**Background**

People who fly indoors want an aircraft that fits a coat pocket and can hit a wall or a lampshade without harm to either. We need a caged pocket quadcopter: four small rotors inside a guard, flown by one person with a hand-held transmitter. 

We mould plastic toys. Our tool room builds only moulds that open straight, with no side-moving parts. Assembly is by hand at benches, with soldering at a station of its own.

**Goals**

- 100,000 aircraft a year.
- A hover of 4.5 minutes on one charge.
- No opening lets a fingertip 10 mm across through to the rotors, from above, the sides or below.
- The owner can change the battery or a broken propeller with one small screwdriver and no soldering.
- The pilot can tell the front from the rear in a dim room.

**Constraints**

- No larger than 75 x 75 mm in plan and 30 mm high, standing on the floor.
- No heavier than 28 g, ready to fly.
- It takes a 30 N push from a thumb on the middle of the top, and a 30 N grip on a side wall.
- It flies again after a fall of 1.5 m onto a hard floor.
- It is used in dry rooms only.
- It charges from our present USB lead, which gives 5 V through a two-pole plug at 1.25 mm pitch.
- It answers our present four-channel 2.4 GHz transmitter.

## Design

**What the mass limit asks of each rotor**

I aim for 23.6 g, which leaves room under 28 g. Each rotor then lifts 23.6 / 4 = 5.9 g in a hover. At full throttle it should give nearly twice that, so that the aircraft can climb and steady itself.

The other cases are a 30 N thumb on top, a 30 N grip on a wall, and a 1.5 m fall, which brings 0.0236 x 9.81 x 1.5 = 0.35 J. Every gram of guard has to be lifted, so the cage must be thin and tough rather than stiff and heavy.

**Four discs in a square**

The rotors are 25.6 mm across, on a 35.5 mm square. From the centre outward, 17.75 mm to the axis, 12.8 mm of blade, 1.5 mm of air and a 0.9 mm wall make a 66 mm side. What is left between the discs is a cross, and the board and its cover take that shape.

The height stacks up over each motor: 1.4 mm of seat, 15 mm of motor, 0.6 mm of gap and 4.8 mm of hub reach 21.8 mm. With 2.7 mm of air and a 1 mm bar, the slightly domed top stands at 26 mm. The motor pods hang below the wall and serve as feet.

| Choice | Taken | Other way | Why it loses |
|---|---|---|---|
| Size | 66 mm side | 75 mm, with rotors of 29 mm | The larger discs save about 12 % of the hover power, but 1 to 2.3 g more cage adds 6 to 15 %, so little is gained for more bulk in a pocket |
| Battery | Under the body, between the pods | In the body, at rotor height | A 17 x 27 mm cell has its corners 10.2 mm from the rotor axes, inside the 12.8 mm blades |
| | | On top of the cage | The motors still need their depth below, so 26 + 7 = 33 mm, over the limit |
| Drive | Brushed coreless motor, direct | Brushless | 24 power switches instead of 4, on a board with arms 4.2 mm wide |
| | | Geared | The cage fixes the disc, and the motor reaches the speed without gears |
| Side wall | Sixteen windows | Closed | About 0.9 g more: 1,090 mm² x 0.9 mm of plastic |

**A cage that leaves a straight-opening mould**

Windows within one wall would need slides on four sides. I split the cage at half the windows' height, 19 mm above the floor. Each window becomes two notches open to the joint, and both halves draw straight. The wall leans in by 2 degrees each way from the joint. Short tongues on the lower pillars stand behind the upper ones and keep the walls in line.

The top is a lattice at 45 degrees to the walls, with 0.8 mm bars at 8.7 mm pitch, so its openings are 7.9 mm. The windows are at most 7.2 mm wide. Below, struts and a few bars do the same work. One bar crosses each corner strut, because the gaps beside the strut would otherwise admit a circle of about 8.7 mm, and with it the toy trade's 8.6 mm finger probe. With these bars no gap below is wider than the lattice's 7.9 mm.

**Thrust, current and the cell**

The motor is 6 x 15 mm, turns 70,000 rpm without load on 3.7 V, has 1.2 ohm and gives 0.5 mN m an ampere.

- **Full throttle:** at 0.9 A the winding keeps 3.7 - 0.9 x 1.2 = 2.6 V, so it turns at about 50,000 rpm. I expect about 11 g of thrust a rotor before the cage's losses, 1.9 times the hover at 23.6 g and 1.8 times at 25 g.
- **Torque:** a hover needs about 0.25 mN m, and 0.55 A gives 0.275. The controller allows a peak of 0.5 mN m.
- **Bearings:** the two bronze bushes in each motor carry the rotor.
- **Supply:** four motors draw 4 x 0.55 = 2.2 A in a hover and 3.6 A at full throttle. The 200 mAh cell gives 5 A and its plug carries 4.5 A.
- **Flight time:** with 0.07 A for the electronics and lamps, 4.5 minutes at 2.27 A take 170 mAh, or 85 % of the charge.

Rotors on one diagonal turn clockwise and those on the other anticlockwise, so a difference in speed between the diagonals turns the aircraft.

**Holding a motor and a propeller by friction**

Each pod has a 6.02 mm bore that clears the can, and eleven small nubs on a 5.8 mm circle that grip it. A bridge behind the leads closes the upper pod to a ring, so that it cannot simply spread. I estimate a grip of about 50 N.

The propeller grips the 0.8 mm shaft on three lands within a 0.71 mm circle, at an estimated 16 N. It should therefore pull off before the motor moves. That friction holds 16 x 0.4 = 6.4 mN m, far above the motor's peak. A shoulder in the hub lands on the shaft's end and keeps the stem 0.6 mm off the can.

**Pieces and how they are made**

| Piece | Material | Process | What that asks of the shape |
|---|---|---|---|
| Lower cage, upper cage | PP | Injection moulding | Windows open to the joint; lattice bars parted at mid-height |
| Battery tray | PP | Injection moulding | Everything draws from the rim |
| Propellers A and B | PA6 | Injection moulding, gated on the hub | Blades 0.7 mm thick at mid-chord, so that they fill |
| Board | FR4, 0.8 mm | Etched, placed, reflowed | A cross between the discs |
| Cell pads | Foam tape | Die cut | One flat shape for all four places |

PP bends in a crash where a stiffer plastic may crack. ABS would also add about 1.5 g to some 9 g of PP mouldings (1.05 against 0.90 g/cm³). Motors, cell, switch, sockets, plug, lamps and screws are bought. A 4.8 mm white lamp in the front wall marks the front.

That lamp shines forward only. Alone it would leave the pilot to go by its absence from behind, and from the side both ends would be dark. Two chip lamps, placed on the board with its other parts, therefore light the ends of the body from within, white at the front and red at the tail. Each gives 0.1 cd, or about 0.3 lm. If a tenth of that gets out through 200 mm² of thin white wall, the wall gives off 0.03 / 0.0002 = 150 lm/m², while a white cage in a room of 10 lx returns less than 10. The two draw 20 mA, under 1 % of the hover's current.

**Leads, assembly and service**

Each motor's two 0.55 mm leads rise in a slit in the pod, lie in a 1.2 mm channel and enter the body through a notch below the joint. The antenna wire lies under the cover.

1. Solder motors, lamp, switch, sockets and antenna to the board at the soldering station.
2. Press the motors into the pods with the board held above, then lay the leads and the board in place.
3. Press on the propellers. Type B has a dot under each blade, and a dot in the cage marks each of its two places.
4. Close the upper cage with four 1.4 x 5 screws from below.
5. Pad the cell, push it into the tray, plug it in through the floor and fix the tray with two 1.4 x 12 screws. These also clamp the board between the cage halves.

Two screws free the cell. All six free the upper cage and the propellers.

**Verdicts and weak spots**

| Target | Verdict |
|---|---|
| 75 x 75 x 30 mm | Met: 66 x 66 x 26 mm |
| 28 g | Met, but over my aim of 23.6 g: the pieces add up to about 25 g (mouldings 9.8, motors 6.8, cell 5.5, the rest about 3) |
| 4.5 min hover | To be tested: 85 % of the charge at 23.6 g, about 93 % at 25 g |
| 10 mm fingertip | Met: 7.9 mm above and below, 7.2 mm at the sides |
| 30 N on top | To be tested: if the two board posts take it all, each sees 15 N / 4.9 mm² = 3 MPa; bending of cover and struts is open |
| 30 N grip | To be tested |
| 1.5 m fall | To be tested |
| Cell and propeller changed with a screwdriver | Cell met: two screws. Propeller to be tested: six screws, and it must leave the shaft before the motor leaves its pod |
| Front told from rear in dim light | To be tested in a dim room: white shows from ahead, red from behind and both from the side, where the ends of the body should glow some 15 times as bright as the cage in 10 lx. From straight below the board hides the glow |
| Dry rooms only | Met: motors and board have no seals and need none there |
| USB lead | Met: two-pole 1.25 mm socket, reached from below, with a charger for the cell on the board |
| Transmitter | To be tested |
| 100,000 a year, straight moulds | Moulds met: no slides, and 200,000 of each propeller at 20 s take 1,110 press hours a type. Bench time to be tested |

A finger slimmer than the openings can still enter, and a turning blade can cut it. The toy trade's 8.6 mm finger probe, which stands for children over three, stops short of the blades. Its round end has a radius of 4.3 mm and the bars' edges have 0.4 mm, so between two bars at 8.7 mm pitch it sinks 4.7 - √(4.7² - 4.35²) = 2.9 mm. That leaves about 0.7 mm to the propellers from above and 2 mm from below, and at the windows it stays more than 1 mm away. The bars give a little under a push, so the probe has to be tried on moulded cages before release. Younger children's fingers still pass, so the pack says that it is not for children under three.

I accept these trade-offs:
- A propeller cannot pass the lattice, so a change means opening the cage.
- A worn motor needs soldering.
- The tray reaches about 4 mm under each disc and costs some thrust.
- The motor's grip will relax as the PP creeps, so it has to be measured on aged pods.

design.py (build123d, millimetres) builds the pieces and their assembly, and ends with product, the parts list, where each made piece names the folder of its shop programs. Its other words: bodies: what moves as one, the first standing still; joins: how the copies of a body hold; joints: a tree, each at 0 in the pose drawn; holds_by: the pair that keeps a setting, or hand, or load; stops: copies that meet at the end of a range; cables: drawn only; order: each copy with the way it comes from, and how far; show: about six seconds of the product at work; yearly: how many are made in a year; spec: the ratings, loads, sizes and flows of such a product; drives: what moves each axis; balances: it walks, flies, swims or balances. Part 1 of 2:

FILE: design.py
"""Caged pocket quadcopter: four coreless motors with three-blade propellers in a moulded two-piece cage."""

import functools
import math

from build123d import *


# Cage. The lamp looks along -y.
SIDE = 66
HEIGHT = 26
CORNER_R = 7
BASE_Z = 12.5  # underside of wall, body and struts' ends
SEAM_Z = 19
WALL = 0.9
WALL_DRAFT = 2
DRAFT = 1
PIN_DRAFT = 0.6
RIM_W = 1.7
RIM_EDGE_R = 0.5
RIM_PROUD = 0.2  # of the upper rim above the dome
DOME_R = 950
WINDOW_H = 10
WINDOW_R = 1.4
WINDOW_EDGE_R = 0.3
END_WINDOWS = [(7.1, 14.3), (20.6, 27.5)]  # from the middle of the front and rear walls
SIDE_WINDOWS = [(6.3, 13.4), (20.6, 27.5)]
RIB_W = 1.4  # ribs behind the upper pillars, tongues behind the lower ones
RIB_T = 0.7
RIB_ROOT_T = 1.2
RIB_FROM_WINDOW = 0.9
RIB_END_Z = 21.8  # the upper ribs stop above the blades' tips
TONGUE_H = 0.5
EJECTOR_D = 1.5
EJECTOR_AT = 11.8
EJECTOR_H = 0.6

# Lattice, at 45 degrees to the walls
BAR_PITCH = 8.7
BAR_COUNT = 9
BAR_W = 0.8
BAR_H = 1
BAR_SUNK = (0.1, 0.14)  # of the two sets of bars below the dome
GUSSET_L = 4.5
GUSSET_H = 1.2
GUSSET_T = 0.7
LOWER_BAR_Z = BASE_Z + 0.55

# Rotor axes, on a square
ROTOR_PITCH = 35.5
AXIS = ROTOR_PITCH / 2
AXIS_R = AXIS * math.sqrt(2)

# Central body: a cross with hollow flanks round the rotors
LOBE = 17.4  # centres of the lobes along x; the flanks are struck about (LOBE, LOBE)
ARM_HALF = 3.2
WAIST = LOBE * math.sqrt(2) - LOBE + ARM_HALF  # of the flanks from the centre
SKIRT = 0.75
ROOM_HALF = ARM_HALF - 0.1 - SKIRT
COVER_T = 0.9
COVER_EDGE_R = 0.3
LIP = (0.15, 0.75)  # bead round the cover and round the pads on the posts: overhang, height
FLOOR_T = 0.8
FLOOR_Z = BASE_Z + FLOOR_T
ARM_VENT = (18.3, 1.6, 2.4)  # notches in the skirt: y, width, height
LOBE_VENT = (14.3, 2.4, 1.7)  # x, width, height
FLANK_GAP = 0.4  # under the skirt, from notch to notch
LEAD_NOTCH = (7.6, 5.2, 3.2)  # width at the seam, width at the sill, depth
BAY_X = 5.3  # bay on the rear arm
BAY_Y = (22.1, 30.3)

# Posts of the upper cage and their bosses in the lower one: x, y, post, boss
CORNER_POST = (29, 29, 2.9, 4.4)
SIDE_POST = (30.5, 0, 2.9, 4.3)
END_POST = (5.8, 30.8, 2.2, 3.6)
END_POST_SUNK = 0.5  # these end under the crossing of two bars, without a pad
SOCKET_DEPTH = 1.5
SOCKET_PLAY = 0.1  # a side
POST_LEAD_IN = 0.3
TIE_T = 1.2
SCREW_D = 1.4  # six thread-forming screws from below
SCREW_HEAD = (2.7, 1.16)
SCREW_PILOT = 1.12
SCREW_CLEAR = 1.6
SCREW_WELL = 3
SCREW_SEAT_Z = SEAM_Z - SOCKET_DEPTH - 1
CORNER_SCREW_L = 5
LOBE_SCREW_L = 12
BOARD_POST_D = 2.9  # in the lobes
BOARD_SEAT_D = 3.2

# Motor pods and struts
POD_D = 8
POD_FOOT_R = 1.4
POD_BORE = 6.02
POD_GRIP = 5.8  # three rings of crush nubs take the 6 mm motor can
POD_NUB_R = 2
POD_NUBS = {3.8: (7, 112, 262), 10.4: (45, 135, 225, 315), 12.6: (45, 135, 225, 315)}  # height and angles: between the slots, and where the pod is a closed ring
POD_LEAD_IN = (0.2, 0.4)  # width, depth
POD_BRIDGE = (3.8, 4.9, 9.4)  # closes the pod to a ring behind the leads, so that it holds the can with some 50 N: radii, underside
POD_SEAT_Z = 1.4
POD_RING = (3, 4.4, 0.6)  # seat ring: hole, recess under it, depth of the recess
POD_FLANGE = (10.2, 12.3, 13.2)  # diameter, underside, top
SLEEVE_D = 7.7
SLEEVE_Z = 15.2
POD_SLOT = (1.6, 6.5, 52)  # width, height, angle from the diagonal
POD_PIN = (4.2, 14.4)  # ejector pads beside the sleeve: radius, top
STRUT_T = 0.9
STRUT_TOP = 13.4
STRUT_KEEL = 9
CHANNEL_W = 1.2
CHANNEL_T = 0.75
CHANNEL_FLOOR_Z = 13.35
GUIDE_OUT = 0.9

# Coreless motor 6 x 15 with a 0.8 mm shaft
MOTOR_D = 6
MOTOR_L = 15
CAN_T = 0.25
CAP_H = 1
SHAFT_D = 0.8
SHAFT_OUT = 5
BUSH = (0.84, 1.6, 1.2)  # bore, outside, length
MAGNET = (2.2, 4.2, 9.5)
WINDING = (4.5, 5.2, 10.6)
MAGNET_Z = 4.2
COMMUTATOR_Z = 1.2

PROP_Z = POD_SEAT_Z + MOTOR_L + 0.6
STEM_D = 2.7
HUB_D = 4
HUB_Z = (2.7, 4.8)
HUB_BORE = 0.82
HUB_GRIP = (0.71, 0.8)  # three flat lands in the bore hold the 0.8 mm shaft with about 16 N: circle within them, length
HUB_STOP = POD_SEAT_Z + MOTOR_L + SHAFT_OUT - PROP_Z  # a shoulder lands on the shaft's end and keeps the stem off the can
HUB_EYE = 0.5  # the shaft's end shows through it
BLADES = 3
BLADE_T = 0.7  # thick enough to fill
BLADE_EDGE = 0.5
BLADE_CAMBER = 0.04
# radius, then y and z of the leading and of the trailing edge
BLADE = [(1.2, 1.1, 4.3, -1.1, 3.3), (2.6, 1.3, 4.4, -2, 2.6), (4, 1.6, 4.4, -3, 1.7), (5.4, 1.7, 4.4, -3.9, 1.1),
         (6.8, 1.8, 4.3, -4.5, 0.9), (8.2, 1.9, 4.1, -4.1, 1.2), (9.6, 1.9, 3.8, -3.2, 1.8), (11, 1.7, 3.6, -2.2, 2.5),
         (12.2, 1.3, 3.4, -1.4, 2.9), (12.8, 0.6, 3.3, -0.6, 3.1)]
BLADE_DOT = (2, 0.9, 0.8)  # under each blade of propeller B: row, diameter, reach from the camber line
MOTOR_DOT = (6.6, 14.4, 1.2, 0.3)  # a like dot beside each motor that takes a B: x, y, diameter, height
# side along x and y, hand (1 turns anticlockwise from above), angle at which a blade stands
ROTORS = {"front left": (1, -1, -1, 84), "rear right": (-1, 1, -1, 141), "front right": (-1, -1, 1, 219), "rear left": (1, 1, 1, 29)}

# Lamp: a 4.8 mm straw-hat LED
LAMP_D = 4.8
LAMP_HOLE = 5
LAMP_DOME = 1.3
LAMP_L = 3.7
LAMP_CUP = (1.9, 3.1)  # diameter, height above the flange
LAMP_FLANGE = (5.8, 0.8)
LAMP_LEGS = (2.54, 0.5, 0.8)  # pitch, section, ends under the board; bent down into their holes
LAMP_Y = -SIDE / 2 + 0.1 + LAMP_L  # front of the flange

# Board, switch and sockets
BOARD_Z = 17.2
BOARD_T = 0.8
BOARD_PLAY = 0.25
BOARD_Y = (-26.8, 31.7)
MOTOR_PAD = (7.8, 0.85, 0.6)  # along the diagonal, to each side of it, hole
LAMP_PAD = (1, -25.6, 0.8)  # x, y, hole
ANTENNA_PAD = (-2.7, -9.3, 0.6)
SWITCH = (3.7, 8.6, 3.5)  # SS-12D00 slide switch
SWITCH_Y = 26.2  # at the tail, with room for a fingertip on both sides of the knob
SWITCH_PITCH = 2.54
SWITCH_HOLE = 0.8
SWITCH_TRAVEL = 2
KNOB = (1.5, 4)  # section, length
CHIP_LAMP = (1.6, 0.8, 0.6)  # 0603 LED; two on the board light the ends of the body from within
CHIP_LAMP_Y = (-24.4, SWITCH_Y + SWITCH_PITCH / 2)  # white behind the front lamp's legs, red between the switch's pins
SOCKET = (3.2, 4.25, 4.2)  # takes the USB lead's PicoBlade 1.25 plug with two poles
SOCKET_Y = -21.5
SOCKET_OFFSET = 0.45  # of its pins from its middle
SOCKET_PITCH = 1.25
SOCKET_HOLE = 0.5
SOCKET_GAP = 0.3  # to the floor's opening, a side

# Ribs of both cage halves clamp the board's arms round the charge socket and the switch
BOARD_RIB_T = 0.9
SWITCH_RIB_Y = SWITCH_Y - 5.1
SEAT_RIBS = (SOCKET_Y - 2.9, SOCKET_Y + 2.9, SWITCH_RIB_Y)  # under the board
PRESS_RIBS = (SOCKET_Y - 1.75, SOCKET_Y + 1.75, SWITCH_RIB_Y)  # on it
TAIL_RIB = (30.8, 32.4)  # under and on its tail, along y into the rear wall

# The cell's JST PH 2.0 plug and its side-entry socket under the board
PH_SOCKET = (7.6, 5.9, 4.8)
PH_PLUG = (6.85, 5.8, 4.5)
PH_NOSE = (4.85, 4.8, 3.4)  # the part of the plug that goes in
PH_KEY = (1.2, 0.7)  # rib on the nose: width, height
PH_AT = -10.4  # x of the pins
PH_BACK = 1.35  # of the socket behind its pins
PH_AXIS = 2.2  # of the contacts under the board
PH_PITCH = 2
PH_PIN = (0.6, 3.4)  # diameter, length in the plug
PH_HOLE = 0.8
PH_MOUTH = PH_AT - PH_BACK + PH_SOCKET[0]
PLUG_WINDOW = (-7, 7, 8.8)  # in the floor, for a finger behind the plug: from x, to x, width

# Cell, pads and tray
CELL = (17, 27, 7)  # a 701725 pouch, and 2 more for its protection board and tape
CELL_TERRACE = (5, 4.5)  # protection board at its front end: length, thickness
PAD = (12, 4, 2)  # two on top of the cell and one on each end
PAD_SQUEEZE = 0.3  # the rest is room for the pouch to swell, and for 0.5 more length
PAD_R = 1
PAD_Y = 6.4  # of those on top
PAD_Z = 2.4  # of those on the ends, above the cell's underside
TRAY = (19.8, 32)
TRAY_T = 1
TRAY_RIB_T = 0.8
TRAY_LEAD_IN = 0.3
CELL_Z = BASE_Z - PAD[2] * (1 - PAD_SQUEEZE) - CELL[2]
TRAY_Z = CELL_Z - TRAY_T
TRAY_R = 1.6
ROOF_T = 0.75
TRAY_VENT = (14, 1.6, 3.6, 4)  # length, width, pitch, count
EAR = (5, 11, 1.3)  # width at the screw and at the tray, thickness
EAR_RIB = (2.05, 2.8)  # to each side of the screw, depth at the tray
EAR_BLEND = 1  # into the tray's wall
EAR_RELIEF = 0.3  # under the cell's socket
TRAY_PIN = (14, 1.6, 1)  # x, diameter, height

LEAD_D = 0.55
CELL_LEAD_D = 1
LEAD_BEND = 1.7

UP = (Align.CENTER, Align.CENTER, Align.MIN)
DOWN = (Align.CENTER, Align.CENTER, Align.MAX)
DIAGONALS = (45, 135, 225, 315)


def lean(height, angle=DRAFT):
    return height * math.tan(math.radians(angle))


def mirrored(x, y):
    """A place and its images in both middle planes."""
    return sorted({(i * x, j * y) for i in (1, -1) for j in (1, -1)})


def tapered(outline, z0, z1, draft=DRAFT):
    """An outline at z0, drawn out to z1 and narrowing by the draft."""
    with BuildPart() as prism:
        extrude(outline, abs(z1 - z0), taper=draft)
        if z1 < z0:
            mirror(about=Plane.XY, mode=Mode.REPLACE)
    return Pos(Z=z0) * prism.part


def peg(d, z0, z1, draft=DRAFT):
    """A round pin on the z axis, d across at z0."""
    with BuildSketch() as outline:
        Circle(d / 2)
    return tapered(outline.sketch, z0, z1, draft)


def block(x, y, length, width, z0, z1, draft=DRAFT, radius=0):
    """A rectangular pad about x, y, of that size at z0."""
    with BuildSketch() as outline:
        RectangleRounded(length, width, radius) if radius else Rectangle(length, width)
    return Pos(x, y) * tapered(outline.sketch, z0, z1, draft)


def dome_z(r):
    return HEIGHT - DOME_R + math.sqrt(DOME_R**2 - r**2)


@functools.cache
def under_dome(depth):
    """All that lies more than depth below the domed top."""
    centre, swing = HEIGHT - DOME_R, 4
    with BuildPart() as cap:
        with BuildSketch(Plane((0, 0, centre), x_dir=(1, 0, 0), z_dir=(0, -1, 0)).rotated((-swing, 0, 0))):
            with BuildLine():
                crown = CenterArc((0, 0), DOME_R - depth, 90 - swing, 2 * swing)
                Polyline(crown @ 1, ((crown @ 1).X, -centre), ((crown @ 0).X, -centre), crown @ 0)
            make_face()
        revolve(axis=Axis((0, 0, centre), (1, 0, 0)), revolution_arc=2 * swing)
    return cap.part


def cage_body(z, inset=0):
    """The cage's square, inset from the outer face, from the seam to z."""
    return block(0, 0, SIDE - 2 * inset, SIDE - 2 * inset, SEAM_Z, z, WALL_DRAFT, CORNER_R - inset)


def cross_outline(half, front, rear):
    """The plan of the central body, with arms half wide to each side."""
    with BuildSketch() as plan:
        with BuildLine():
            for way, start, end in ((1, front, rear), (-1, rear, front)):
                arm, lobe = way * half, way * LOBE
                Polyline((-arm, start), (arm, start), (arm, -lobe))
                RadiusArc((arm, -lobe), (lobe, -arm), LOBE - half)
                ThreePointArc((lobe, -arm), (lobe + arm, 0), (lobe, arm))
                RadiusArc((lobe, arm), (arm, lobe), LOBE - half)
                Line((arm, lobe), (arm, end))
        make_face()
    return plan.sketch


def cross_body(half, reach, z0, z1):
    return tapered(cross_outline(half, -reach, reach), z0, z1)


def wall_planes(sides):
    """Upright planes on two opposite outer faces, at the seam, looking outward."""
    ways = [(1, 0), (-1, 0)] if sides else [(0, 1), (0, -1)]
    return [Plane((i * SIDE / 2, j * SIDE / 2, SEAM_Z), x_dir=(-j, i, 0), z_dir=(i, j, 0)) for i, j in ways]


def window_outline(start, end):
    """A window through both halves, widest at the seam."""
    half, rise = (end - start) / 2, WINDOW_H / 2
    with BuildSketch() as window:
        with Locations(((start + end) / 2, 0)):
            Polygon((half, 0), (half - lean(rise), rise), (lean(rise) - half, rise), (-half, 0), (lean(rise) - half, -rise), (half - lean(rise), -rise), align=None)
        fillet([v for v in window.vertices() if abs(v.Y) > 1], WINDOW_R)
        mirror(about=Plane.YZ)
    return window.sketch


def behind_face(point):
    """How far a point lies inside the cage's outline at the seam."""
    x, y = (max(abs(v) - SIDE / 2 + CORNER_R, 0) for v in (point.X, point.Y))
    return CORNER_R - math.hypot(x, y)


def wall_half(way):
    """The outer wall above (1) or below (-1) the seam, with its rim and windows."""
    sill = SEAM_Z + way * WINDOW_H / 2
    with BuildPart() as wall:
        add(cage_body(HEIGHT + 1 if way > 0 else BASE_Z))
        if way > 0:
            add(under_dome(-RIM_PROUD), mode=Mode.INTERSECT)
        add(cage_body(sill, WALL), mode=Mode.SUBTRACT)
        add(block(0, 0, SIDE - 2 * RIM_W, SIDE - 2 * RIM_W, SEAM_Z, SEAM_Z + way * 10, 0, CORNER_R - RIM_W), mode=Mode.SUBTRACT)
        rim = wall.faces().sort_by(Axis.Z)[-1 if way > 0 else 0]
        fillet(rim.outer_wire().edges(), RIM_EDGE_R)
        fillet(rim.inner_wires()[0].edges(), COVER_EDGE_R)
        for sides, windows in ((False, END_WINDOWS), (True, SIDE_WINDOWS)):
            with BuildSketch(*wall_planes(sides)):
                for start, end in windows:
                    add(window_outline(start, end))
            extrude(amount=-2 * RIM_W, mode=Mode.SUBTRACT)
            fillet([e for e in wall.edges(Select.NEW) if behind_face(e @ 0.5) < WALL / 3 and abs((e @ 0.5).Z - SEAM_Z) > 1], WINDOW_EDGE_R)
    return wall.part


def rib_places(thick):
    """Behind each pillar between two windows, at the inner face of the wall: x, y, length, width."""
    inner = SIDE / 2 - WALL - SOCKET_PLAY - RIB_T / 2
    ends = [(x, y, RIB_W, thick) for x, y in mirrored(END_WINDOWS[0][1] + RIB_FROM_WINDOW, inner)]
    return ends + [(x, y, thick, RIB_W) for x, y in mirrored(inner, SIDE_WINDOWS[0][1] + RIB_FROM_WINDOW)]


def post(d, top, pad):
    """A post that hangs from the dome into its socket, with a lead-in, and with or without a beaded pad on top."""
    end, (over, high) = SEAM_Z - SOCKET_DEPTH, LIP
    with BuildPart() as pin:
        with BuildSketch(Plane.XZ) as section:
            Polygon((0, end), (d / 2 - lean(top - end, PIN_DRAFT), end), (d / 2, top), (0, top), align=None)
            chamfer(section.vertices().group_by(Axis.Y)[0].sort_by(Axis.X)[-1], POST_LEAD_IN)
            if pad:
                with Locations((0, top)):
                    Rectangle(d / 2 + over, high, align=(Align.MIN, Align.MAX))
                fillet(section.vertices().group_by(Axis.Y)[-1].sort_by(Axis.X)[-1], COVER_EDGE_R)
        revolve(axis=Axis.Z)
    return pin.part


def wall_tie(x, y, z0, z1, thick=TIE_T):
    """A rib from a post at x, y outward into the wall."""
    corner = abs(x) == abs(y)
    angle = math.degrees(math.atan2(y, x) if corner else math.atan2(0, x) if abs(x) > abs(y) else math.atan2(y, 0))
    face = (SIDE / 2 - CORNER_R) * math.sqrt(2) + CORNER_R - math.hypot(x, y) if corner else SIDE / 2 - max(abs(x), abs(y))
    length = face - WALL + 0.3
    return Pos(x, y) * Rot(Z=angle) * block(length / 2, 0, length, thick, z0, z1)


def lamp_seat():
    """The hole for the lamp's lens and the notches for its flange, astride the seam."""
    with BuildPart() as seat:
        with BuildSketch(wall_planes(False)[1]):
            Circle(LAMP_HOLE / 2)
        extrude(amount=-SIDE / 2 - LAMP_Y)
        with BuildSketch(Plane.XZ.offset(-LAMP_Y + SOCKET_PLAY)), Locations((0, SEAM_Z)):
            Rectangle(2 * ARM_HALF + 0.4, math.sqrt(LAMP_FLANGE[0] ** 2 - (2 * ROOM_HALF) ** 2) + 4 * SOCKET_PLAY)
        extrude(amount=-LAMP_FLANGE[1] - 2 * SOCKET_PLAY)
    return seat.part


def board_ribs(places, root_z, tip_z):
    """Ribs across the arms and one along the tail, from the floor or the cover to the board."""
    with BuildPart() as ribs:
        add([block(0, y, 2 * ROOM_HALF + SKIRT, BOARD_RIB_T, root_z, tip_z, PIN_DRAFT) for y in places])
        add(block(0, sum(TAIL_RIB) / 2, BOARD_RIB_T, TAIL_RIB[1] - TAIL_RIB[0], root_z, tip_z, PIN_DRAFT))
        if root_z > SEAM_Z:  # below the seam they clear the lower cage's walls
            with BuildSketch(Plane.XY.offset(SEAM_Z)):
                Rectangle(SIDE, SIDE)
                Rectangle(2 * (ROOM_HALF - BOARD_PLAY), 2 * BOARD_Y[1], mode=Mode.SUBTRACT)
            extrude(amount=tip_z - SEAM_Z, mode=Mode.SUBTRACT)
    return ribs.part


def rounded_room(room, way):
    """A room with the edges of its ceiling (1) or floor (-1) rounded."""
    with BuildPart() as rounded:
        add(room)
        fillet(rounded.faces().sort_by(Axis.Z)[-1 if way > 0 else 0].edges(), COVER_EDGE_R)
    return rounded.part


def upper_bar(k, sunk):
    """A bar along x, k pitches from the middle, that follows the dome and ends in the rim."""
    offset = k * BAR_PITCH
    reach = (SIDE / 2 - RIM_W + 0.5) * math.sqrt(2) - abs(offset) if k else CORNER_POST[0] * math.sqrt(2)
    with BuildPart() as bar:
        for x in (-reach, 0, reach):
            with BuildSketch(Plane.YZ.offset(x)), Locations((offset, dome_z(math.hypot(x, offset)) - sunk - BAR_H / 2)):
                SlotOverall(BAR_H, BAR_W, rotation=90)
        loft()
    return bar.part


def gusset(start, offset):
    """A gusset under a bar along x, from the skirt at start outward."""
    top = [(x, dome_z(math.hypot(x, offset)) - BAR_H + 0.2) for x in (start - 0.8, start + GUSSET_L)]
    with BuildPart() as web:
        with BuildSketch(Plane.XZ.offset(-offset)):
            Polygon(top[0], (top[0][0], top[0][1] - GUSSET_H - 0.4), top[1], align=None)
        extrude(amount=GUSSET_T / 2, both=True)
    return web.part


@functools.cache
def make_upper_cage():
    with BuildPart() as cage:
        # cover with its bead, and skirt
        add(cross_body(ARM_HALF + LIP[0], SIDE / 2 - 0.6, HEIGHT + 0.1, SEAM_Z))
        add(under_dome(0), mode=Mode.INTERSECT)
        fillet(cage.faces().sort_by(Axis.Z)[-1].edges(), COVER_EDGE_R)
        add(under_dome(LIP[1]), mode=Mode.SUBTRACT)
        add(cross_body(ARM_HALF, SIDE / 2 - 0.7, HEIGHT + 0.1, SEAM_Z) & under_dome(LIP[1] / 2))

        # lattice, with gussets where it meets the skirt
        add([Rot(Z=angle) * upper_bar(k - BAR_COUNT // 2, sunk) for angle, sunk in zip((45, -45), BAR_SUNK) for k in range(BAR_COUNT)])
        on_flank = [(LOBE * math.sqrt(2) - math.sqrt((LOBE - ARM_HALF) ** 2 - b**2), b) for b in (-BAR_PITCH, 0, BAR_PITCH)]
        on_arm = [(ARM_HALF * math.sqrt(2) + b, b) for b in (-2 * BAR_PITCH, 2 * BAR_PITCH)]
        add([Rot(Z=angle) * gusset(*place) for angle in DIAGONALS for place in on_flank])
        add([Rot(Z=angle) * gusset(start, side * b) for angle, side in zip(DIAGONALS, (1, -1, 1, -1)) for start, b in on_arm])

        # room for the board, the notches in the skirt, and the ribs that press on the board
        add(rounded_room(cross_body(ROOM_HALF, SIDE / 2, SEAM_Z, HEIGHT) & under_dome(COVER_T), 1), mode=Mode.SUBTRACT)
        for j in (1, -1):
            add(block(0, j * ARM_VENT[0], 4 * ARM_HALF, ARM_VENT[1], SEAM_Z, SEAM_Z + ARM_VENT[2]), mode=Mode.SUBTRACT)
            add(block(j * LOBE_VENT[0], 0, LOBE_VENT[1], 4 * ARM_HALF, SEAM_Z, SEAM_Z + LOBE_VENT[2]), mode=Mode.SUBTRACT)
        add(block(0, 0, 2 * LOBE_VENT[0], 2 * ARM_VENT[0], SEAM_Z, SEAM_Z + FLANK_GAP), mode=Mode.SUBTRACT)
        add(board_ribs(PRESS_RIBS, dome_z(TAIL_RIB[0]) - COVER_T / 2, BOARD_Z + BOARD_T))

        # wall, with a rib behind each pillar
        add(wall_half(1))
        sill = SEAM_Z + WINDOW_H / 2
        add([block(x, y, length, width, dome_z(math.hypot(x, y)) - 0.2, RIB_END_Z) for x, y, length, width in rib_places(RIB_ROOT_T)])

        # posts, tied to the wall
        posts = [(x, y, d, sunk) for (x0, y0, d, _), sunk in ((CORNER_POST, 0), (SIDE_POST, 0), (END_POST, END_POST_SUNK)) for x, y in mirrored(x0, y0)]
        add([Pos(x, y) * post(d, dome_z(math.hypot(x, y)) - sunk, pad=not sunk) for x, y, d, sunk in posts])
        add([wall_tie(x, y, sill + 0.3, SEAM_Z + 0.2) for x, y, *_ in posts])
        with Locations(*mirrored(LOBE, 0)):
            add(peg(BOARD_POST_D, dome_z(LOBE) - COVER_T / 2, BOARD_Z + BOARD_T, PIN_DRAFT))
            add(peg(SCREW_PILOT, BOARD_Z + BOARD_T, dome_z(LOBE) - 1.5 * COVER_T, PIN_DRAFT), mode=Mode.SUBTRACT)
        with Locations(*mirrored(*CORNER_POST[:2]), *mirrored(*SIDE_POST[:2])):
            add(peg(SCREW_PILOT, SEAM_Z - SOCKET_DEPTH, sill, PIN_DRAFT), mode=Mode.SUBTRACT)
        add(lamp_seat(), mode=Mode.SUBTRACT)
    return cage.part


def strut(start, end, thick=STRUT_T, top=STRUT_TOP, level=None):
    """A blade along x with a keel at the pod that sweeps up to the base at level (or at its end); its top rises to the sill."""
    level, sill, base = level or end, SEAM_Z - WINDOW_H / 2 - 0.05, BASE_Z + 0.05
    with BuildPart() as blade:
        with BuildSketch(Plane.XZ):
            with BuildLine():
                keel = TangentArc((start, STRUT_KEEL), (level, base), tangent=(1, 0))
                Polyline(keel @ 1, *([(end, base)] if level < end else []), (end, max(top, sill)), (0.7 * end, top), (start, top), keel @ 0)
            make_face()
        extrude(amount=thick, both=True)
        with BuildSketch(Plane.YZ):
            flank = [(thick / 2 - lean(abs(z - LOWER_BAR_Z), PIN_DRAFT), z) for z in (STRUT_KEEL - 1, LOWER_BAR_Z, SEAM_Z)]
            Polygon(*flank, *[(-y, z) for y, z in reversed(flank)], align=None)
        extrude(amount=end + 1, mode=Mode.INTERSECT)
    return blade.part


def pod_bore():
    """The motor's seat: a drafted bore that clears the can, nubs that grip it and strip off the core pin, and the groove in which the leads pass the bridge."""
    r, (wide, deep), top = POD_BORE / 2, POD_LEAD_IN, SLEEVE_Z + 1
    inside, _, underside = POD_BRIDGE
    mouth = r + lean(SLEEVE_Z - deep - POD_SEAT_Z, PIN_DRAFT)
    with BuildPart() as bore:
        with BuildSketch(Plane.XZ):
            Polygon((0, POD_SEAT_Z), (r, POD_SEAT_Z), (mouth, SLEEVE_Z - deep), (mouth + wide, SLEEVE_Z), (mouth + wide, top), (0, top), align=None)
        revolve(axis=Axis.Z)
        with Locations(*[Rot(Z=angle) * Pos(POD_GRIP / 2 + POD_NUB_R, 0, z) for z, angles in POD_NUBS.items() for angle in angles]):
            Sphere(POD_NUB_R, mode=Mode.SUBTRACT)
        wider = lean(top - underside, PIN_DRAFT)
        add(block(-inside / 2, 0, inside + 2 * wider, CHANNEL_W + 2 * wider, top, underside, PIN_DRAFT))
    return bore.part


def make_pod():
    """One pod with its struts, about its own axis; +x points at the corner of the cage."""
    flange_d, flange_low, flange_top = POD_FLANGE
    body = AXIS_R - WAIST + 0.4
    with BuildPart() as pod:
        with BuildSketch(Plane.XZ) as section:
            Polygon((POD_RING[0] / 2, POD_RING[2]), (POD_RING[1] / 2 - 0.3, POD_RING[2]), (POD_RING[1] / 2, 0), (POD_D / 2 - lean(flange_low, PIN_DRAFT), 0),
                    (POD_D / 2, flange_low), (flange_d / 2 - 0.4, flange_low), (flange_d / 2, LOWER_BAR_Z), (flange_d / 2, flange_top), (SLEEVE_D / 2 + lean(SLEEVE_Z - flange_top), flange_top),
                    (SLEEVE_D / 2, SLEEVE_Z), (POD_RING[0] / 2, SLEEVE_Z), align=None)
            fillet(section.vertices().group_by(Axis.Y)[0].sort_by(Axis.X)[-1], POD_FOOT_R)
        revolve(axis=Axis.Z)
        with Locations((0, POD_PIN[0]), (0, -POD_PIN[0])):
            add(peg(EJECTOR_D, flange_top - 0.1, POD_PIN[1]))

        # struts to the corner and, on the third line of the lattice, to both walls
        add(strut(POD_RING[0], CORNER_POST[0] * math.sqrt(2) - AXIS_R - SCREW_WELL / 2 - 0.2))
        to_wall = (SIDE / 2 - WALL - 0.3) * math.sqrt(2) - 3 * BAR_PITCH
        add([Pos(3 * BAR_PITCH - AXIS_R, 0) * Rot(Z=angle) * strut(POD_RING[0], to_wall) for angle in (90, -90)])

        # channel for the leads, and its guides up the body
        for side in (1, -1):
            y = side * (CHANNEL_W + CHANNEL_T) / 2
            add(Pos(0, y) * Rot(Z=180) * strut(POD_RING[0], body, CHANNEL_T, SEAM_Z - WINDOW_H / 2, body - 6))
            add(block((GUIDE_OUT + 0.4) / 2 - body, y, GUIDE_OUT + 0.4, CHANNEL_T + 0.03, CHANNEL_FLOOR_Z - 0.1, SEAM_Z - LEAD_NOTCH[2] - 0.1, PIN_DRAFT))
        inside, outside, underside = POD_BRIDGE
        add(block(-(POD_RING[0] + body) / 2, 0, body - POD_RING[0], CHANNEL_W + CHANNEL_T, BASE_Z + 0.05, CHANNEL_FLOOR_Z, 0))
        add(block(-(POD_RING[0] + outside) / 2, 0, outside - POD_RING[0], CHANNEL_W + CHANNEL_T, BASE_Z + 0.1, underside))

        # bore, slit for the leads above and below the bridge, and cooling slots
        add(pod_bore(), mode=Mode.SUBTRACT)
        add(block(-inside, 0, 1, CHANNEL_W + 0.05, CHANNEL_FLOOR_Z, SLEEVE_Z + 1, -PIN_DRAFT), mode=Mode.SUBTRACT)
        wider = 2 * lean(underside + 1, PIN_DRAFT)
        add(block(-outside / 2, 0, outside + wider, CHANNEL_W + wider, -1, underside, PIN_DRAFT), mode=Mode.SUBTRACT)
        with PolarLocations(0, 4, POD_SLOT[2]):
            add(block(POD_BORE / 2 + 0.7, 0, 2, POD_SLOT[0], -0.5, POD_SLOT[1], PIN_DRAFT), mode=Mode.SUBTRACT)
    return pod.part


def lower_bar(k):
    """A bar along x, k pitches from the middle, that leaves the leads' channel open and ends one line further out. The fourth crosses a corner strut and ends in the rim."""
    corner = abs(k) == 4
    start = 0 if corner else (CHANNEL_W + CHANNEL_T) / 2
    end = (SIDE / 2 - WALL - 0.3) * math.sqrt(2) - 4 * BAR_PITCH if corner else (abs(k) + 1) * BAR_PITCH
    with BuildPart() as bar:
        with BuildSketch(Plane.YZ.offset(start)), Locations((k * BAR_PITCH, LOWER_BAR_Z)):
            SlotOverall(BAR_H, BAR_W, rotation=90) if k % 2 == 0 else SlotOverall(BAR_H - 0.1, BAR_W - 0.05, rotation=90)
        extrude(amount=end - start)
        mirror(about=Plane.YZ)
    return bar.part


def bay(inset, z0, z1):
    return block((BAY_X - inset) / 2, sum(BAY_Y) / 2, BAY_X - inset, BAY_Y[1] - BAY_Y[0] - 2 * inset, z0, z1, radius=1.2 - inset)


def cell_socket_room():
    """The plan of the cell's socket, with its play."""
    with BuildSketch() as room, Locations((PH_MOUTH - PH_SOCKET[0] / 2, 0)):
        RectangleRounded(PH_SOCKET[0] + 2 * BOARD_PLAY, PH_SOCKET[1] + 2 * BOARD_PLAY, 2 * BOARD_PLAY)
    return room.sketch


@functools.cache
def make_lower_cage():
    sill = SEAM_Z - WINDOW_H / 2
    with BuildPart() as cage:
        # pods on their struts
        add(Pos(AXIS, -AXIS) * Rot(Z=-45) * make_pod())
        mirror(about=Plane.YZ)
        mirror(about=Plane.XZ)

        # body, bay, roof of the battery tray and lattice
        add(block(0, 0, *TRAY, BASE_Z, BASE_Z + ROOF_T, radius=TRAY_R))
        add(cross_body(ARM_HALF, SIDE / 2 - 0.75, BASE_Z, SEAM_Z))
        add(bay(-0.1, BASE_Z, SEAM_Z))
        add([Rot(Z=angle) * lower_bar(k) for angle in (45, -45) for k in (-4, -2, -1, 1, 2, 4)])
        add([cross_body(ROOM_HALF, SIDE / 2, SEAM_Z, FLOOR_Z), bay(SKIRT, SEAM_Z, FLOOR_Z)], mode=Mode.SUBTRACT)
        add(board_ribs(SEAT_RIBS, FLOOR_Z - 0.1, BOARD_Z))
        with Locations(*[(i * MOTOR_DOT[0], j * MOTOR_DOT[1]) for i, j, hand, _ in ROTORS.values() if hand > 0]):
            add(peg(MOTOR_DOT[2], BASE_Z + ROOF_T, BASE_Z + ROOF_T + MOTOR_DOT[3], 10))
        for angle in DIAGONALS:
            with BuildSketch(Plane.YZ.rotated((0, 0, angle)).offset(WAIST - 2 * SKIRT)):
                wide, narrow, deep = LEAD_NOTCH
                Polygon((-narrow / 2, SEAM_Z - deep), (narrow / 2, SEAM_Z - deep), (wide / 2, SEAM_Z), (-wide / 2, SEAM_Z), align=None)
            extrude(amount=3, mode=Mode.SUBTRACT)

        # wall, with ejector pads on its rim and a tongue behind each pillar
        add(wall_half(-1))
        with Locations(*mirrored(EJECTOR_AT, SIDE / 2 - RIM_W), *mirrored(SIDE / 2 - RIM_W, EJECTOR_AT)):
            add(peg(EJECTOR_D, BASE_Z + 0.4, sill + EJECTOR_H))
        add([block(*place, BASE_Z + 0.4, SEAM_Z) for place in rib_places(RIB_ROOT_T)])
        add([block(x, y, min(length, RIB_W - 0.3), min(width, RIB_W - 0.3), SEAM_Z, SEAM_Z + TONGUE_H, 10) for x, y, length, width in rib_places(RIB_T)])

        # bosses with sockets for the posts
        for x0, y0, d, boss in (CORNER_POST, SIDE_POST, END_POST):
            for x, y in mirrored(x0, y0):
                add(Pos(x, y) * peg(boss + 2 * lean(SEAM_Z - BASE_Z, PIN_DRAFT), BASE_Z + 0.1, SEAM_Z, PIN_DRAFT))
                socket = d - 2 * lean(dome_z(math.hypot(x, y)) - SEAM_Z, PIN_DRAFT) + 2 * SOCKET_PLAY
                bottom = SEAM_Z - SOCKET_DEPTH if x0 == y0 else FLOOR_Z + 0.3  # those without a screw are cored to the floor
                add(Pos(x, y) * peg(socket, SEAM_Z, bottom, PIN_DRAFT), mode=Mode.SUBTRACT)
        with Locations(*mirrored(*CORNER_POST[:2])):
            add([peg(SCREW_WELL, BASE_Z, SCREW_SEAT_Z, PIN_DRAFT), peg(SCREW_CLEAR, SCREW_SEAT_Z, SEAM_Z)], mode=Mode.SUBTRACT)

        # seats of the board, and the openings in the floor
        with Locations(*mirrored(LOBE, 0)):
            add(peg(BOARD_SEAT_D, FLOOR_Z, BOARD_Z, PIN_DRAFT))
            add(peg(SCREW_CLEAR + 0.1, BOARD_Z, BASE_Z, PIN_DRAFT), mode=Mode.SUBTRACT)
        with BuildSketch(Plane.XY.offset(BASE_Z)):
            with Locations(*mirrored(TRAY_PIN[0], 0)):
                Circle(TRAY_PIN[1] / 2 + SOCKET_PLAY)
            add(cell_socket_room())
            with Locations((sum(PLUG_WINDOW[:2]) / 2, 0)):
                RectangleRounded(PLUG_WINDOW[1] - PLUG_WINDOW[0], PLUG_WINDOW[2], 1)
            with Locations((0, SWITCH_Y)):
                RectangleRounded(KNOB[0] + 0.7, KNOB[0] + SWITCH_TRAVEL + 1, 0.4)
            with Locations((0, SOCKET_Y)):
                RectangleRounded(SOCKET[0] + 2 * SOCKET_GAP, SOCKET[1] + 2 * SOCKET_GAP, SOCKET_GAP)
        extrude(amount=FLOOR_T, mode=Mode.SUBTRACT)
        add(lamp_seat(), mode=Mode.SUBTRACT)
    return cage.part


@functools.cache
def make_battery_tray():
    ear_w, root_w, ear_t = EAR
    wall = TRAY[0] / 2 - TRAY_T / 2
    with BuildPart() as tray:
        add(block(0, 0, *TRAY, BASE_Z, TRAY_Z, radius=TRAY_R))
        fillet(tray.edges().group_by(Axis.Z)[0], TRAY_T + 0.2)
        with BuildSketch(Plane.XY.offset(BASE_Z)):
            SlotCenterToCenter(2 * LOBE, ear_w)
            Polygon((0, -root_w / 2), (wall, -root_w / 2), (LOBE - ear_w / 2, -ear_w / 2), (LOBE - ear_w / 2, ear_w / 2), (wall, root_w / 2), (0, root_w / 2), align=None)
            mirror(about=Plane.YZ)
            with Locations(*mirrored(LOBE, 0)):
                Circle(SCREW_CLEAR / 2, mode=Mode.SUBTRACT)
        extrude(amount=-ear_t)
        fillet([e for e in tray.edges(Select.NEW) if (e @ 0.5).Z < BASE_Z - ear_t / 4], EAR_BLEND)
        with BuildSketch(Plane.XZ.offset(EAR_RIB[0]), Plane.XZ.offset(-EAR_RIB[0])):
            Polygon((wall, BASE_Z - ear_t), (wall, BASE_Z - ear_t - EAR_RIB[1]), (LOBE, BASE_Z - ear_t), align=None)
            mirror(about=Plane.YZ)
        extrude(amount=TRAY_RIB_T / 2, both=True)
        with BuildPart(mode=Mode.SUBTRACT) as pocket:
            add(block(0, 0, TRAY[0] - 2 * TRAY_T, TRAY[1] - 2 * TRAY_T, BASE_Z, CELL_Z, radius=TRAY_R - TRAY_T))
            fillet(pocket.edges().group_by(Axis.Z)[0], 0.3)
        chamfer(tray.faces().sort_by(Axis.Z)[-1].inner_wires().sort_by(SortBy.LENGTH)[-1].edges(), TRAY_LEAD_IN)
        with BuildSketch(Plane.XY.offset(BASE_Z)):
            add(cell_socket_room())
            mirror(about=Plane.YZ)
        extrude(amount=-EAR_RELIEF, mode=Mode.SUBTRACT)
        with BuildSketch(Plane.XY.offset(TRAY_Z)), GridLocations(TRAY_VENT[2], 0, TRAY_VENT[3], 1):
            SlotOverall(*TRAY_VENT[:2], rotation=90)
        extrude(amount=TRAY_T, mode=Mode.SUBTRACT)
        with Locations(*mirrored(TRAY_PIN[0], 0)):
            add(peg(TRAY_PIN[1], BASE_Z, BASE_Z + TRAY_PIN[2], 5))
    return tray.part


def camber_point(row, hand):
    """y and z of the middle of a blade's section."""
    _, lead_y, lead_z, trail_y, trail_z = row
    return hand * (lead_y + trail_y) / 2, (lead_z + trail_z) / 2 + BLADE_CAMBER * math.hypot(lead_y - trail_y, lead_z - trail_z)


def blade_section(row, hand):
    """A cambered section across the blade, with blunt edges."""
    r, lead_y, lead_z, trail_y, trail_z = row
    chord = math.hypot(lead_y - trail_y, lead_z - trail_z)
    y, z = camber_point(row, hand)
    thick = min(BLADE_T * chord / (lead_y - trail_y), 0.5 * chord)
    with BuildSketch(Plane.YZ.offset(r)) as section:
        with BuildLine():
            back, face = [ThreePointArc((hand * lead_y, lead_z + way * BLADE_EDGE / 2), (y, z + way * thick / 2), (hand * trail_y, trail_z + way * BLADE_EDGE / 2)) for way in (1, -1)]
            Line(back @ 0, face @ 0)
            Line(back @ 1, face @ 1)
        make_face()
    return section.sketch


def propeller(hand):
    (low, top), (grip, grip_l), bore = HUB_Z, HUB_GRIP, HUB_BORE / 2
    with BuildPart() as blade:
        loft([blade_section(row, hand) for row in BLADE])
        if hand > 0:
            row, d, reach = BLADE[BLADE_DOT[0]], *BLADE_DOT[1:]
            with Locations((row[0], *camber_point(row, hand))):
                add(peg(d, 0, -reach, 10))
    with BuildPart() as prop:
        with BuildSketch(Plane.XZ):
            with BuildLine():
                side = Polyline((HUB_EYE / 2, top), (HUB_EYE / 2, HUB_STOP), (bore, HUB_STOP), (bore, 0.3), (bore + 0.2, 0),
                                (STEM_D / 2 - lean(low), 0), (STEM_D / 2, low), (HUB_D / 2, low), (HUB_D / 2, top - 0.2))
                TangentArc(side @ 0, side @ 1, tangent=(1, 0))
            make_face()
        revolve(axis=Axis.Z)
        with PolarLocations(0, BLADES):
            add(blade.part)
        with BuildSketch(Plane.XZ):
            Polygon((grip / 2, HUB_STOP - grip_l), (bore + 0.1, HUB_STOP - grip_l - 0.4), (bore + 0.1, HUB_STOP), (grip / 2, HUB_STOP), align=None)
        land = extrude(amount=bore, both=True, mode=Mode.PRIVATE)
        with PolarLocations(0, BLADES):
            add(land)
    return prop.part


@functools.cache
def make_propeller_a():
    """Turns clockwise, seen from above."""
    return propeller(-1)


@functools.cache
def make_propeller_b():
    return propeller(1)


def board_holes():
    """Plated holes by what is soldered in them: (x, y) of each pole, and the drill."""
    along, aside, drill = MOTOR_PAD
    near, far = (along - aside) / math.sqrt(2), (along + aside) / math.sqrt(2)
    holes = {name: ([(i * near, j * far), (i * far, j * near)], drill) for name, (i, j, *_) in ROTORS.items()}
    holes["cell"] = ([(PH_AT, k * PH_PITCH / 2) for k in (-1, 1)], PH_HOLE)
    holes["lamp"] = ([(i * LAMP_PAD[0], LAMP_PAD[1]) for i in (-1, 1)], LAMP_PAD[2])
    holes["antenna"] = ([ANTENNA_PAD[:2]], ANTENNA_PAD[2])
    holes["switch"] = ([(0, SWITCH_Y + k * SWITCH_PITCH) for k in (1, 0, -1)], SWITCH_HOLE)
    holes["socket"] = ([(-SOCKET_OFFSET, SOCKET_Y + k * SOCKET_PITCH / 2) for k in (-1, 1)], SOCKET_HOLE)
    return holes


def board_outline():
    inset, half = SKIRT + BOARD_PLAY, ROOM_HALF - BOARD_PLAY
    with BuildSketch() as outline:
        add(cross_outline(half, *BOARD_Y))
        with Locations((0, sum(BAY_Y) / 2)):
            Rectangle(BAY_X - inset, BAY_Y[1] - BAY_Y[0] - 2 * inset, align=(Align.MIN, Align.CENTER))
        fillet([v for v in outline.vertices() if abs(v.Y) > LOBE + 1], 0.5)
    return outline.sketch


@functools.cache
def make_board():
    with BuildPart() as board:
        with BuildSketch():
            add(board_outline())
            with Locations(*mirrored(LOBE, 0)):
                Circle(SCREW_CLEAR / 2, mode=Mode.SUBTRACT)
            for places, drill in board_holes().values():
                with Locations(*places):
                    Circle(drill / 2, mode=Mode.SUBTRACT)
        extrude(amount=BOARD_T, dir=(0, 0, 1))
    return board.part


@functools.cache
def make_cell_pad():
    with BuildPart() as pad:
        with BuildSketch():
            RectangleRounded(*PAD[:2], PAD_R)
        extrude(amount=PAD[2])
    return pad.part


def make_motor_can():
    """The drawn can with the tube that carries the magnet and the bushes."""
    outer, inner = MOTOR_D / 2, MOTOR_D / 2 - CAN_T
    with BuildPart() as can:
        with BuildSketch(Plane.XZ) as section:
            Polygon((inner, CAP_H), (outer, CAP_H), (outer, MOTOR_L), (BUSH[1] / 2, MOTOR_L), (BUSH[1] / 2, MAGNET_Z), (MAGNET[0] / 2, MAGNET_Z),
                    (MAGNET[0] / 2, MOTOR_L - 2 * CAN_T), (inner, MOTOR_L - 2 * CAN_T), align=None)
            fillet(section.vertices().group_by(Axis.Y)[-1].sort_by(Axis.X)[-1], 0.4)
        revolve(axis=Axis.Z)
    return can.part


def make_motor_cap():
    with BuildPart() as cap:
        Cylinder(MOTOR_D / 2, CAP_H, align=UP)
        Cylinder(MOTOR_D / 2 - CAN_T, 2 * CAP_H, align=UP)
        chamfer(cap.edges().group_by(Axis.Z)[0], 0.2)
        with Locations((0, 0, CAP_H)):
            Cylinder(MAGNET[1] / 2, CAP_H, align=UP, mode=Mode.SUBTRACT)
    return cap.part


def make_sleeve(bore, outside, length):
    with BuildPart() as sleeve:
        Cylinder(outside / 2, length, align=UP)
        Cylinder(bore / 2, length, align=UP, mode=Mode.SUBTRACT)
    return sleeve.part


def make_motor_rotor():
    """Shaft, commutator and the ironless cup of the winding."""
    disc = MAGNET_Z - 1
    with BuildPart() as rotor:
        with BuildSketch(Plane.XZ):
            Polygon((0, COMMUTATOR_Z), (0.6, COMMUTATOR_Z), (0.6, disc - 0.6), (WINDING[1] / 2, disc - 0.6), (WINDING[1] / 2, disc + WINDING[2]), (WINDING[0] / 2, disc + WINDING[2]),
                    (WINDING[0] / 2, disc), (0.7, disc), (0.7, MAGNET_Z - 0.05), (SHAFT_D / 2, MAGNET_Z - 0.05), (SHAFT_D / 2, MOTOR_L + SHAFT_OUT), (0, MOTOR_L + SHAFT_OUT), align=None)
        revolve(axis=Axis.Z)
        chamfer(rotor.edges().group_by(Axis.Z)[-1], 0.1)
    return rotor.part


def make_lamp_emitter():
    """The lead frame with its cup of phosphor, along z from the front of the lens's flange. Its legs close in to the board's holes and turn down."""
    pitch, section, ends = LAMP_LEGS
    half, knee = section / 2, LAMP_Y - LAMP_PAD[1]
    run = [(pitch / 2, LAMP_CUP[1] - 2 * section), (pitch / 2, -LAMP_FLANGE[1] - 1), (LAMP_PAD[0], knee + 2 * section), (LAMP_PAD[0], knee - half)]
    with BuildPart() as emitter:
        with BuildSketch(Plane.XZ):
            Polygon(*[(x - half, z) for x, z in run], *[(x + half, z) for x, z in reversed(run)], align=None)
        extrude(amount=half, both=True)
        with Locations((LAMP_PAD[0], 0, knee)):
            Box(section, SEAM_Z - BOARD_Z + ends, section, align=(Align.CENTER, Align.MAX, Align.CENTER))
        fillet(emitter.edges().filter_by(Axis.X).group_by(Axis.Z)[0].sort_by(Axis.Y)[-1], section)
        mirror(about=Plane.YZ)
        with Locations((0, 0, LAMP_CUP[1] - 2 * section)):
            Box(pitch + section, section, section, align=DOWN)
            Cylinder(LAMP_CUP[0] / 2, 2 * section, align=UP)
    return emitter.part


def make_lamp():
    with BuildPart() as lamp:
        with BuildSketch(Plane.XZ):
            with BuildLine():
                side = Polyline((0, LAMP_L), (0, -LAMP_FLANGE[1]), (LAMP_FLANGE[0] / 2, -LAMP_FLANGE[1]), (LAMP_FLANGE[0] / 2, 0), (LAMP_D / 2, 0), (LAMP_D / 2, LAMP_L - LAMP_DOME))
                TangentArc(side @ 0, side @ 1, tangent=(1, 0))
            make_face()
        revolve(axis=Axis.Z)
        add(make_lamp_emitter(), mode=Mode.SUBTRACT)
    return lamp.part


def make_chip_lamp():
    """Stands on the board: its base, with the shorter lens on it."""
    length, width, height = CHIP_LAMP
    with BuildPart() as lamp:
        Box(length, width, height / 2, align=UP)
        Box(length - 0.5, width, height, align=UP)
    return lamp.part


def make_switch_body():
    """Hangs under the board, whose underside is z = 0."""
    width, length, height = SWITCH
    with BuildPart() as body:
        Box(width, length, height, align=DOWN)
        with Locations((0, 0, -1.2)):
            Box(width - 0.7, length - 1.6, height - 1.5, align=DOWN, mode=Mode.SUBTRACT)
            Box(KNOB[0] + 0.1, KNOB[0] + SWITCH_TRAVEL, height, align=DOWN, mode=Mode.SUBTRACT)
        with GridLocations(0, SWITCH_PITCH, 1, 3):
            Cylinder(SWITCH_HOLE / 2 - 0.05, BOARD_T + 1, align=UP)
    return body.part


def make_switch_slider():
    width, length, height = SWITCH
    with BuildPart() as slider:
        with Locations((0, 0, -1.25)):
            Box(width - 0.8, length - 1.8 - SWITCH_TRAVEL, height - 1.6, align=DOWN)
            Box(KNOB[0], KNOB[0], height - 1.25 + KNOB[1], align=DOWN)
    return slider.part


def make_charge_socket():
    """Hangs under the board, mouth down."""
    width, length, height = SOCKET
    with BuildPart() as socket:
        with Locations((SOCKET_OFFSET, 0, 0)):
            Box(width, length, height, align=DOWN)
        with Locations((SOCKET_OFFSET, 0, -1)):
            Box(width - 0.9, length - 0.9, height, align=DOWN, mode=Mode.SUBTRACT)
        with Locations((0, 0, BOARD_T + 1)), GridLocations(0, SOCKET_PITCH, 1, 2):
            Cylinder(SOCKET_HOLE / 2 - 0.05, BOARD_T + height, align=DOWN)
    return socket.part


def plug_nose():
    """The keyed end of the cell's plug, along -x from the socket's mouth, with z = 0 on its contacts."""
    length, width, height = PH_NOSE
    with BuildPart() as nose:
        with BuildSketch(Plane.YZ):
            Rectangle(width, height)
            with Locations((0, -(height + PH_KEY[1]) / 2)):
                Rectangle(*PH_KEY)
        extrude(amount=-length)
    return nose.part


def plug_pins():
    """The socket's two pins, where they stand in the plug."""
    with BuildPart() as pins:
        with BuildSketch(Plane.YZ.offset(-PH_NOSE[0])), GridLocations(PH_PITCH, 0, 2, 1):
            Circle(PH_PIN[0] / 2)
        extrude(amount=PH_PIN[1])
    return pins.part


def make_cell_socket():
    """Lies under the board, whose underside is z = 0, with its mouth at x = 0."""
    with BuildPart() as socket:
        Box(*PH_SOCKET, align=(Align.MAX, Align.CENTER, Align.MAX))
        with Locations((0, 0, -PH_AXIS)):
            add(plug_nose(), mode=Mode.SUBTRACT)
            add(plug_pins())
        with Locations((0, 0, -PH_SOCKET[2])):
            Box(PH_NOSE[0], *PH_KEY, align=(Align.MAX, Align.CENTER, Align.MIN), mode=Mode.SUBTRACT)
        with Locations((PH_AT - PH_MOUTH, 0)), GridLocations(0, PH_PITCH, 1, 2):
            Cylinder(PH_PIN[0] / 2, BOARD_T + 1, align=UP)
    return socket.part


def make_cell_plug():
    length, width, height = PH_PLUG
    with BuildPart() as plug:
        add(plug_nose())
        add(plug_pins(), mode=Mode.SUBTRACT)
        with Locations((0, 0, PH_AXIS - PH_SOCKET[2])):
            Box(length - PH_NOSE[0], width, height, align=(Align.MIN, Align.CENTER, Align.MIN))
    return plug.part


def make_cell():
    width, length, thick = CELL
    with BuildPart() as cell:
        Box(width, length, thick, align=UP)
        fillet(cell.edges().filter_by(Axis.Y), 1.2)
        with Locations((0, -length / 2, CELL_TERRACE[1])):
            Box(width, 2 * CELL_TERRACE[0], thick, align=UP, mode=Mode.SUBTRACT)
    return cell.part


def make_screw(length):
    head_d, head_h = SCREW_HEAD
    with BuildPart() as screw:
        with BuildSketch(Plane.XZ) as section:
            Polygon((0, -length), (0.15, -length), (SCREW_D / 2, 0.8 * SCREW_D - length), (SCREW_D / 2, 0), (head_d / 2, 0), (head_d / 2, head_h), (0, head_h), align=None)
            fillet(section.vertices().group_by(Axis.Y)[-1].sort_by(Axis.X)[-1], 0.5)
        revolve(axis=Axis.Z)
        with BuildSketch(Plane.XY.offset(head_h)):
            Rectangle(1.5, 0.35)
            Rectangle(0.35, 1.5)
        extrude(amount=-0.7, mode=Mode.SUBTRACT)
    return screw.part

MOTOR_PLACES = [Pos(i * AXIS, j * AXIS, POD_SEAT_Z) for i, j, *_ in ROTORS.values()]
PAD_PLACES = [Pos(0, j * PAD_Y, CELL_Z + CELL[2]) for j in (-1, 1)] + [Pos(0, j * CELL[1] / 2, CELL_Z + PAD_Z) * Rot(X=-90 * j) for j in (-1, 1)]

if __name__ == "__main__":
    can, cap, rotor, magnet, bush = make_motor_can(), make_motor_cap(), make_motor_rotor(), make_sleeve(*MAGNET), make_sleeve(*BUSH)
    corner_screw, lobe_screw = make_screw(CORNER_SCREW_L), make_screw(LOBE_SCREW_L)
    propellers = [(hand, Pos(i * AXIS, j * AXIS, PROP_Z) * Rot(Z=angle)) for i, j, hand, angle in ROTORS.values()]
    assembly = Compound(children=[
        Pos() * make_lower_cage(),  # Lower cage-1
        Pos() * make_upper_cage(),  # Upper cage-1
        Pos() * make_battery_tray(),  # Battery tray-1
        *[place * can for place in MOTOR_PLACES],  # Motor can
        *[place * cap for place in MOTOR_PLACES],  # Motor cap
        *[place * Pos(Z=MAGNET_Z) * magnet for place in MOTOR_PLACES],  # Motor magnet
        *[place * Pos(Z=z) * bush for place in MOTOR_PLACES for z in (MAGNET_Z, MOTOR_L - BUSH[2])],  # Motor bush
        *[place * rotor for place in MOTOR_PLACES],  # Motor rotor
        *[place * make_propeller_a() for hand, place in propellers if hand < 0],  # Propeller A
        *[place * make_propeller_b() for hand, place in propellers if hand > 0],  # Propeller B
        Pos(Z=BOARD_Z) * make_board(),  # Board-1
        Pos(0, SWITCH_Y, BOARD_Z) * make_switch_body(),  # Switch body-1
        Pos(0, SWITCH_Y - SWITCH_TRAVEL / 2, BOARD_Z) * make_switch_slider(),  # Switch slider-1
        Pos(-SOCKET_OFFSET, SOCKET_Y, BOARD_Z) * make_charge_socket(),  # Charge socket-1
        Pos(PH_MOUTH, 0, BOARD_Z) * make_cell_socket(),  # Cell socket-1
        Pos(PH_MOUTH, 0, BOARD_Z - PH_AXIS) * make_cell_plug(),  # Cell plug-1
        Pos(0, LAMP_Y, SEAM_Z) * Rot(X=90) * make_lamp(),  # Lamp-1
        Pos(0, LAMP_Y, SEAM_Z) * Rot(X=90) * make_lamp_emitter(),  # Lamp emitter-1
        Pos(0, CHIP_LAMP_Y[0], BOARD_Z + BOARD_T) * make_chip_lamp(),  # White chip lamp-1
        Pos(0, CHIP_LAMP_Y[1], BOARD_Z + BOARD_T) * make_chip_lamp(),  # Red chip lamp-1
        Pos(Z=CELL_Z) * make_cell(),  # Cell-1
        *[place * make_cell_pad() for place in PAD_PLACES],  # Cell pad
        *[Pos(x, y, SCREW_SEAT_Z) * Rot(X=180) * corner_screw for x, y in mirrored(*CORNER_POST[:2])],  # Corner screw
        *[Pos(x, y, BASE_Z - EAR[2]) * Rot(X=180) * lobe_screw for x, y in mirrored(LOBE, 0)],  # Lobe screw
    ])


def motor_lead(name, pole):
    """From the brush cap up the pod's slit and groove, along the channel, up the body and through its notch to the board, where the two cross."""
    i, j, *_ = ROTORS[name]
    side, bend = (1, -1)[pole], LEAD_BEND
    run, rise, over = CHANNEL_FLOOR_Z + LEAD_D / 2 + 0.05, WAIST + 0.45, BOARD_Z + BOARD_T + 0.5
    beside, slack = side * (LEAD_D / 2 + 0.01), side * LEAD_D - 1.3
    slit, groove, low, high = AXIS_R - POD_D / 2, AXIS_R - (MOTOR_D / 2 + POD_BRIDGE[0]) / 2, POD_SEAT_Z - 0.5, CHANNEL_FLOOR_Z - 0.4
    # distance along the diagonal, distance to its side, z, and the heading in the same terms
    way = [(AXIS_R - 1, beside, POD_SEAT_Z, (-1, 0, -1)), (slit + bend, beside, low, (-1, 0, 0)), (slit, beside, low + bend, (0, 0, 1)),
           (groove, beside, POD_BRIDGE[2] - 1, (0, 0, 1)), (groove, beside, high, (0, 0, 1)), (groove - bend, beside, high + bend, (-1, 0, 0)),
           (groove - 3.5 * bend, beside, run, (-1, 0, 0)), (rise + bend, beside, run, (-1, 0, 0)), (rise, beside, run + bend, (0, 0, 1)),
           (rise - 0.4, slack, over - 1, (-0.5, -0.3, 1)), (rise - bend, slack + 0.2 + pole * LEAD_D, over + pole * LEAD_D, (-1, pole, 0)),
           (MOTOR_PAD[0], -side * MOTOR_PAD[1], BOARD_Z + BOARD_T, (-1, pole, -1))]
    flat = lambda along, aside, z: [i * (along + aside) / math.sqrt(2), j * (along - aside) / math.sqrt(2), z]
    colours = ("red", "blue") if ROTORS[name][2] < 0 else ("white", "black")
    return {"d": LEAD_D, "finish": f"{colours[pole]} plastic", "through": [["frame", flat(*place), flat(*heading)] for *place, heading in way]}


def cell_lead(pole):
    """From the protection board back along the top of the cell beside its pads, and up through the floor to the plug: long enough to plug in with the tray held aside."""
    _, y = board_holes()["cell"][0][pole]
    lane = (pole + 0.6) * 1.1 * CELL_LEAD_D
    x, terrace, z = PAD[0] / 2 + lane, CELL_TERRACE[0] - CELL[1] / 2, (CELL_Z + CELL[2] + BASE_Z) / 2
    front, tab_z = terrace - 2 - lane, CELL_Z + CELL_TERRACE[1] + CELL_LEAD_D / 2
    way = [([2 - CELL[0] / 2, front, tab_z], [1, 0, 0]), ([-1, front, tab_z], [1, 0, 0]), ([x - 3.2, front, z - 1.2], [1, 0, 0.6]), ([x, terrace + 1, z], [0, 1, 0]),
           ([x, -PLUG_WINDOW[2] / 2, z], [0, 1, 0]), ([x - 3.2, y, BASE_Z + 1], [-1, 0, 0.6]), ([PH_MOUTH + PH_PLUG[0] - PH_NOSE[0], y, BOARD_Z - PH_AXIS], [-1, 0, 0])]
    return {"d": CELL_LEAD_D, "finish": ("red plastic", "black plastic")[pole], "through": [["frame", *point] for point in way]}


def antenna():
    """A quarter wave of wire under the cover."""
    x, y, _ = ANTENNA_PAD
    z = SEAM_Z + 3.5
    return {"d": LEAD_D, "finish": "white plastic",
            "through": [["frame", [x, y, BOARD_Z + BOARD_T], [0, 0, 1]], ["frame", [x, y + 3.5, z], [0, 1, 0]], ["frame", [0, 10, z], [0, 1, 0]], ["frame", [0, 19, z], [0, 1, 0]]]}


MOTOR = "coreless motor 6 x 15, 0.8 shaft, 3.7 V 1 A, 70000 rpm without load, 1.2 ohm"
LED = "straw-hat LED 4.8 mm, white, 3 V 20 mA"
SLIDE_SWITCH = "slide switch SS-12D00 G4, SPDT, non-shorting, 0.5 A"
PROPELLERS = dict(zip(ROTORS, ("Propeller A-1", "Propeller A-2", "Propeller B-1", "Propeller B-2")))
NUMBERED = list(enumerate(ROTORS, 1))
PADS = [f"Cell pad-{n}" for n in range(1, len(PAD_PLACES) + 1)]


def motor_parts(n):
    return [f"Motor can-{n}", f"Motor cap-{n}", f"Motor magnet-{n}", f"Motor bush-{2 * n - 1}", f"Motor bush-{2 * n}", f"Motor rotor-{n}"]


def spin(*turns):
    """The rotors after so many turns each, in their own directions."""
    return {name: 360 * count * ROTORS[name][2] for name, count in zip(ROTORS, turns)}


product = {
    "name": "Caged pocket quadcopter",
    "yearly": 100000,
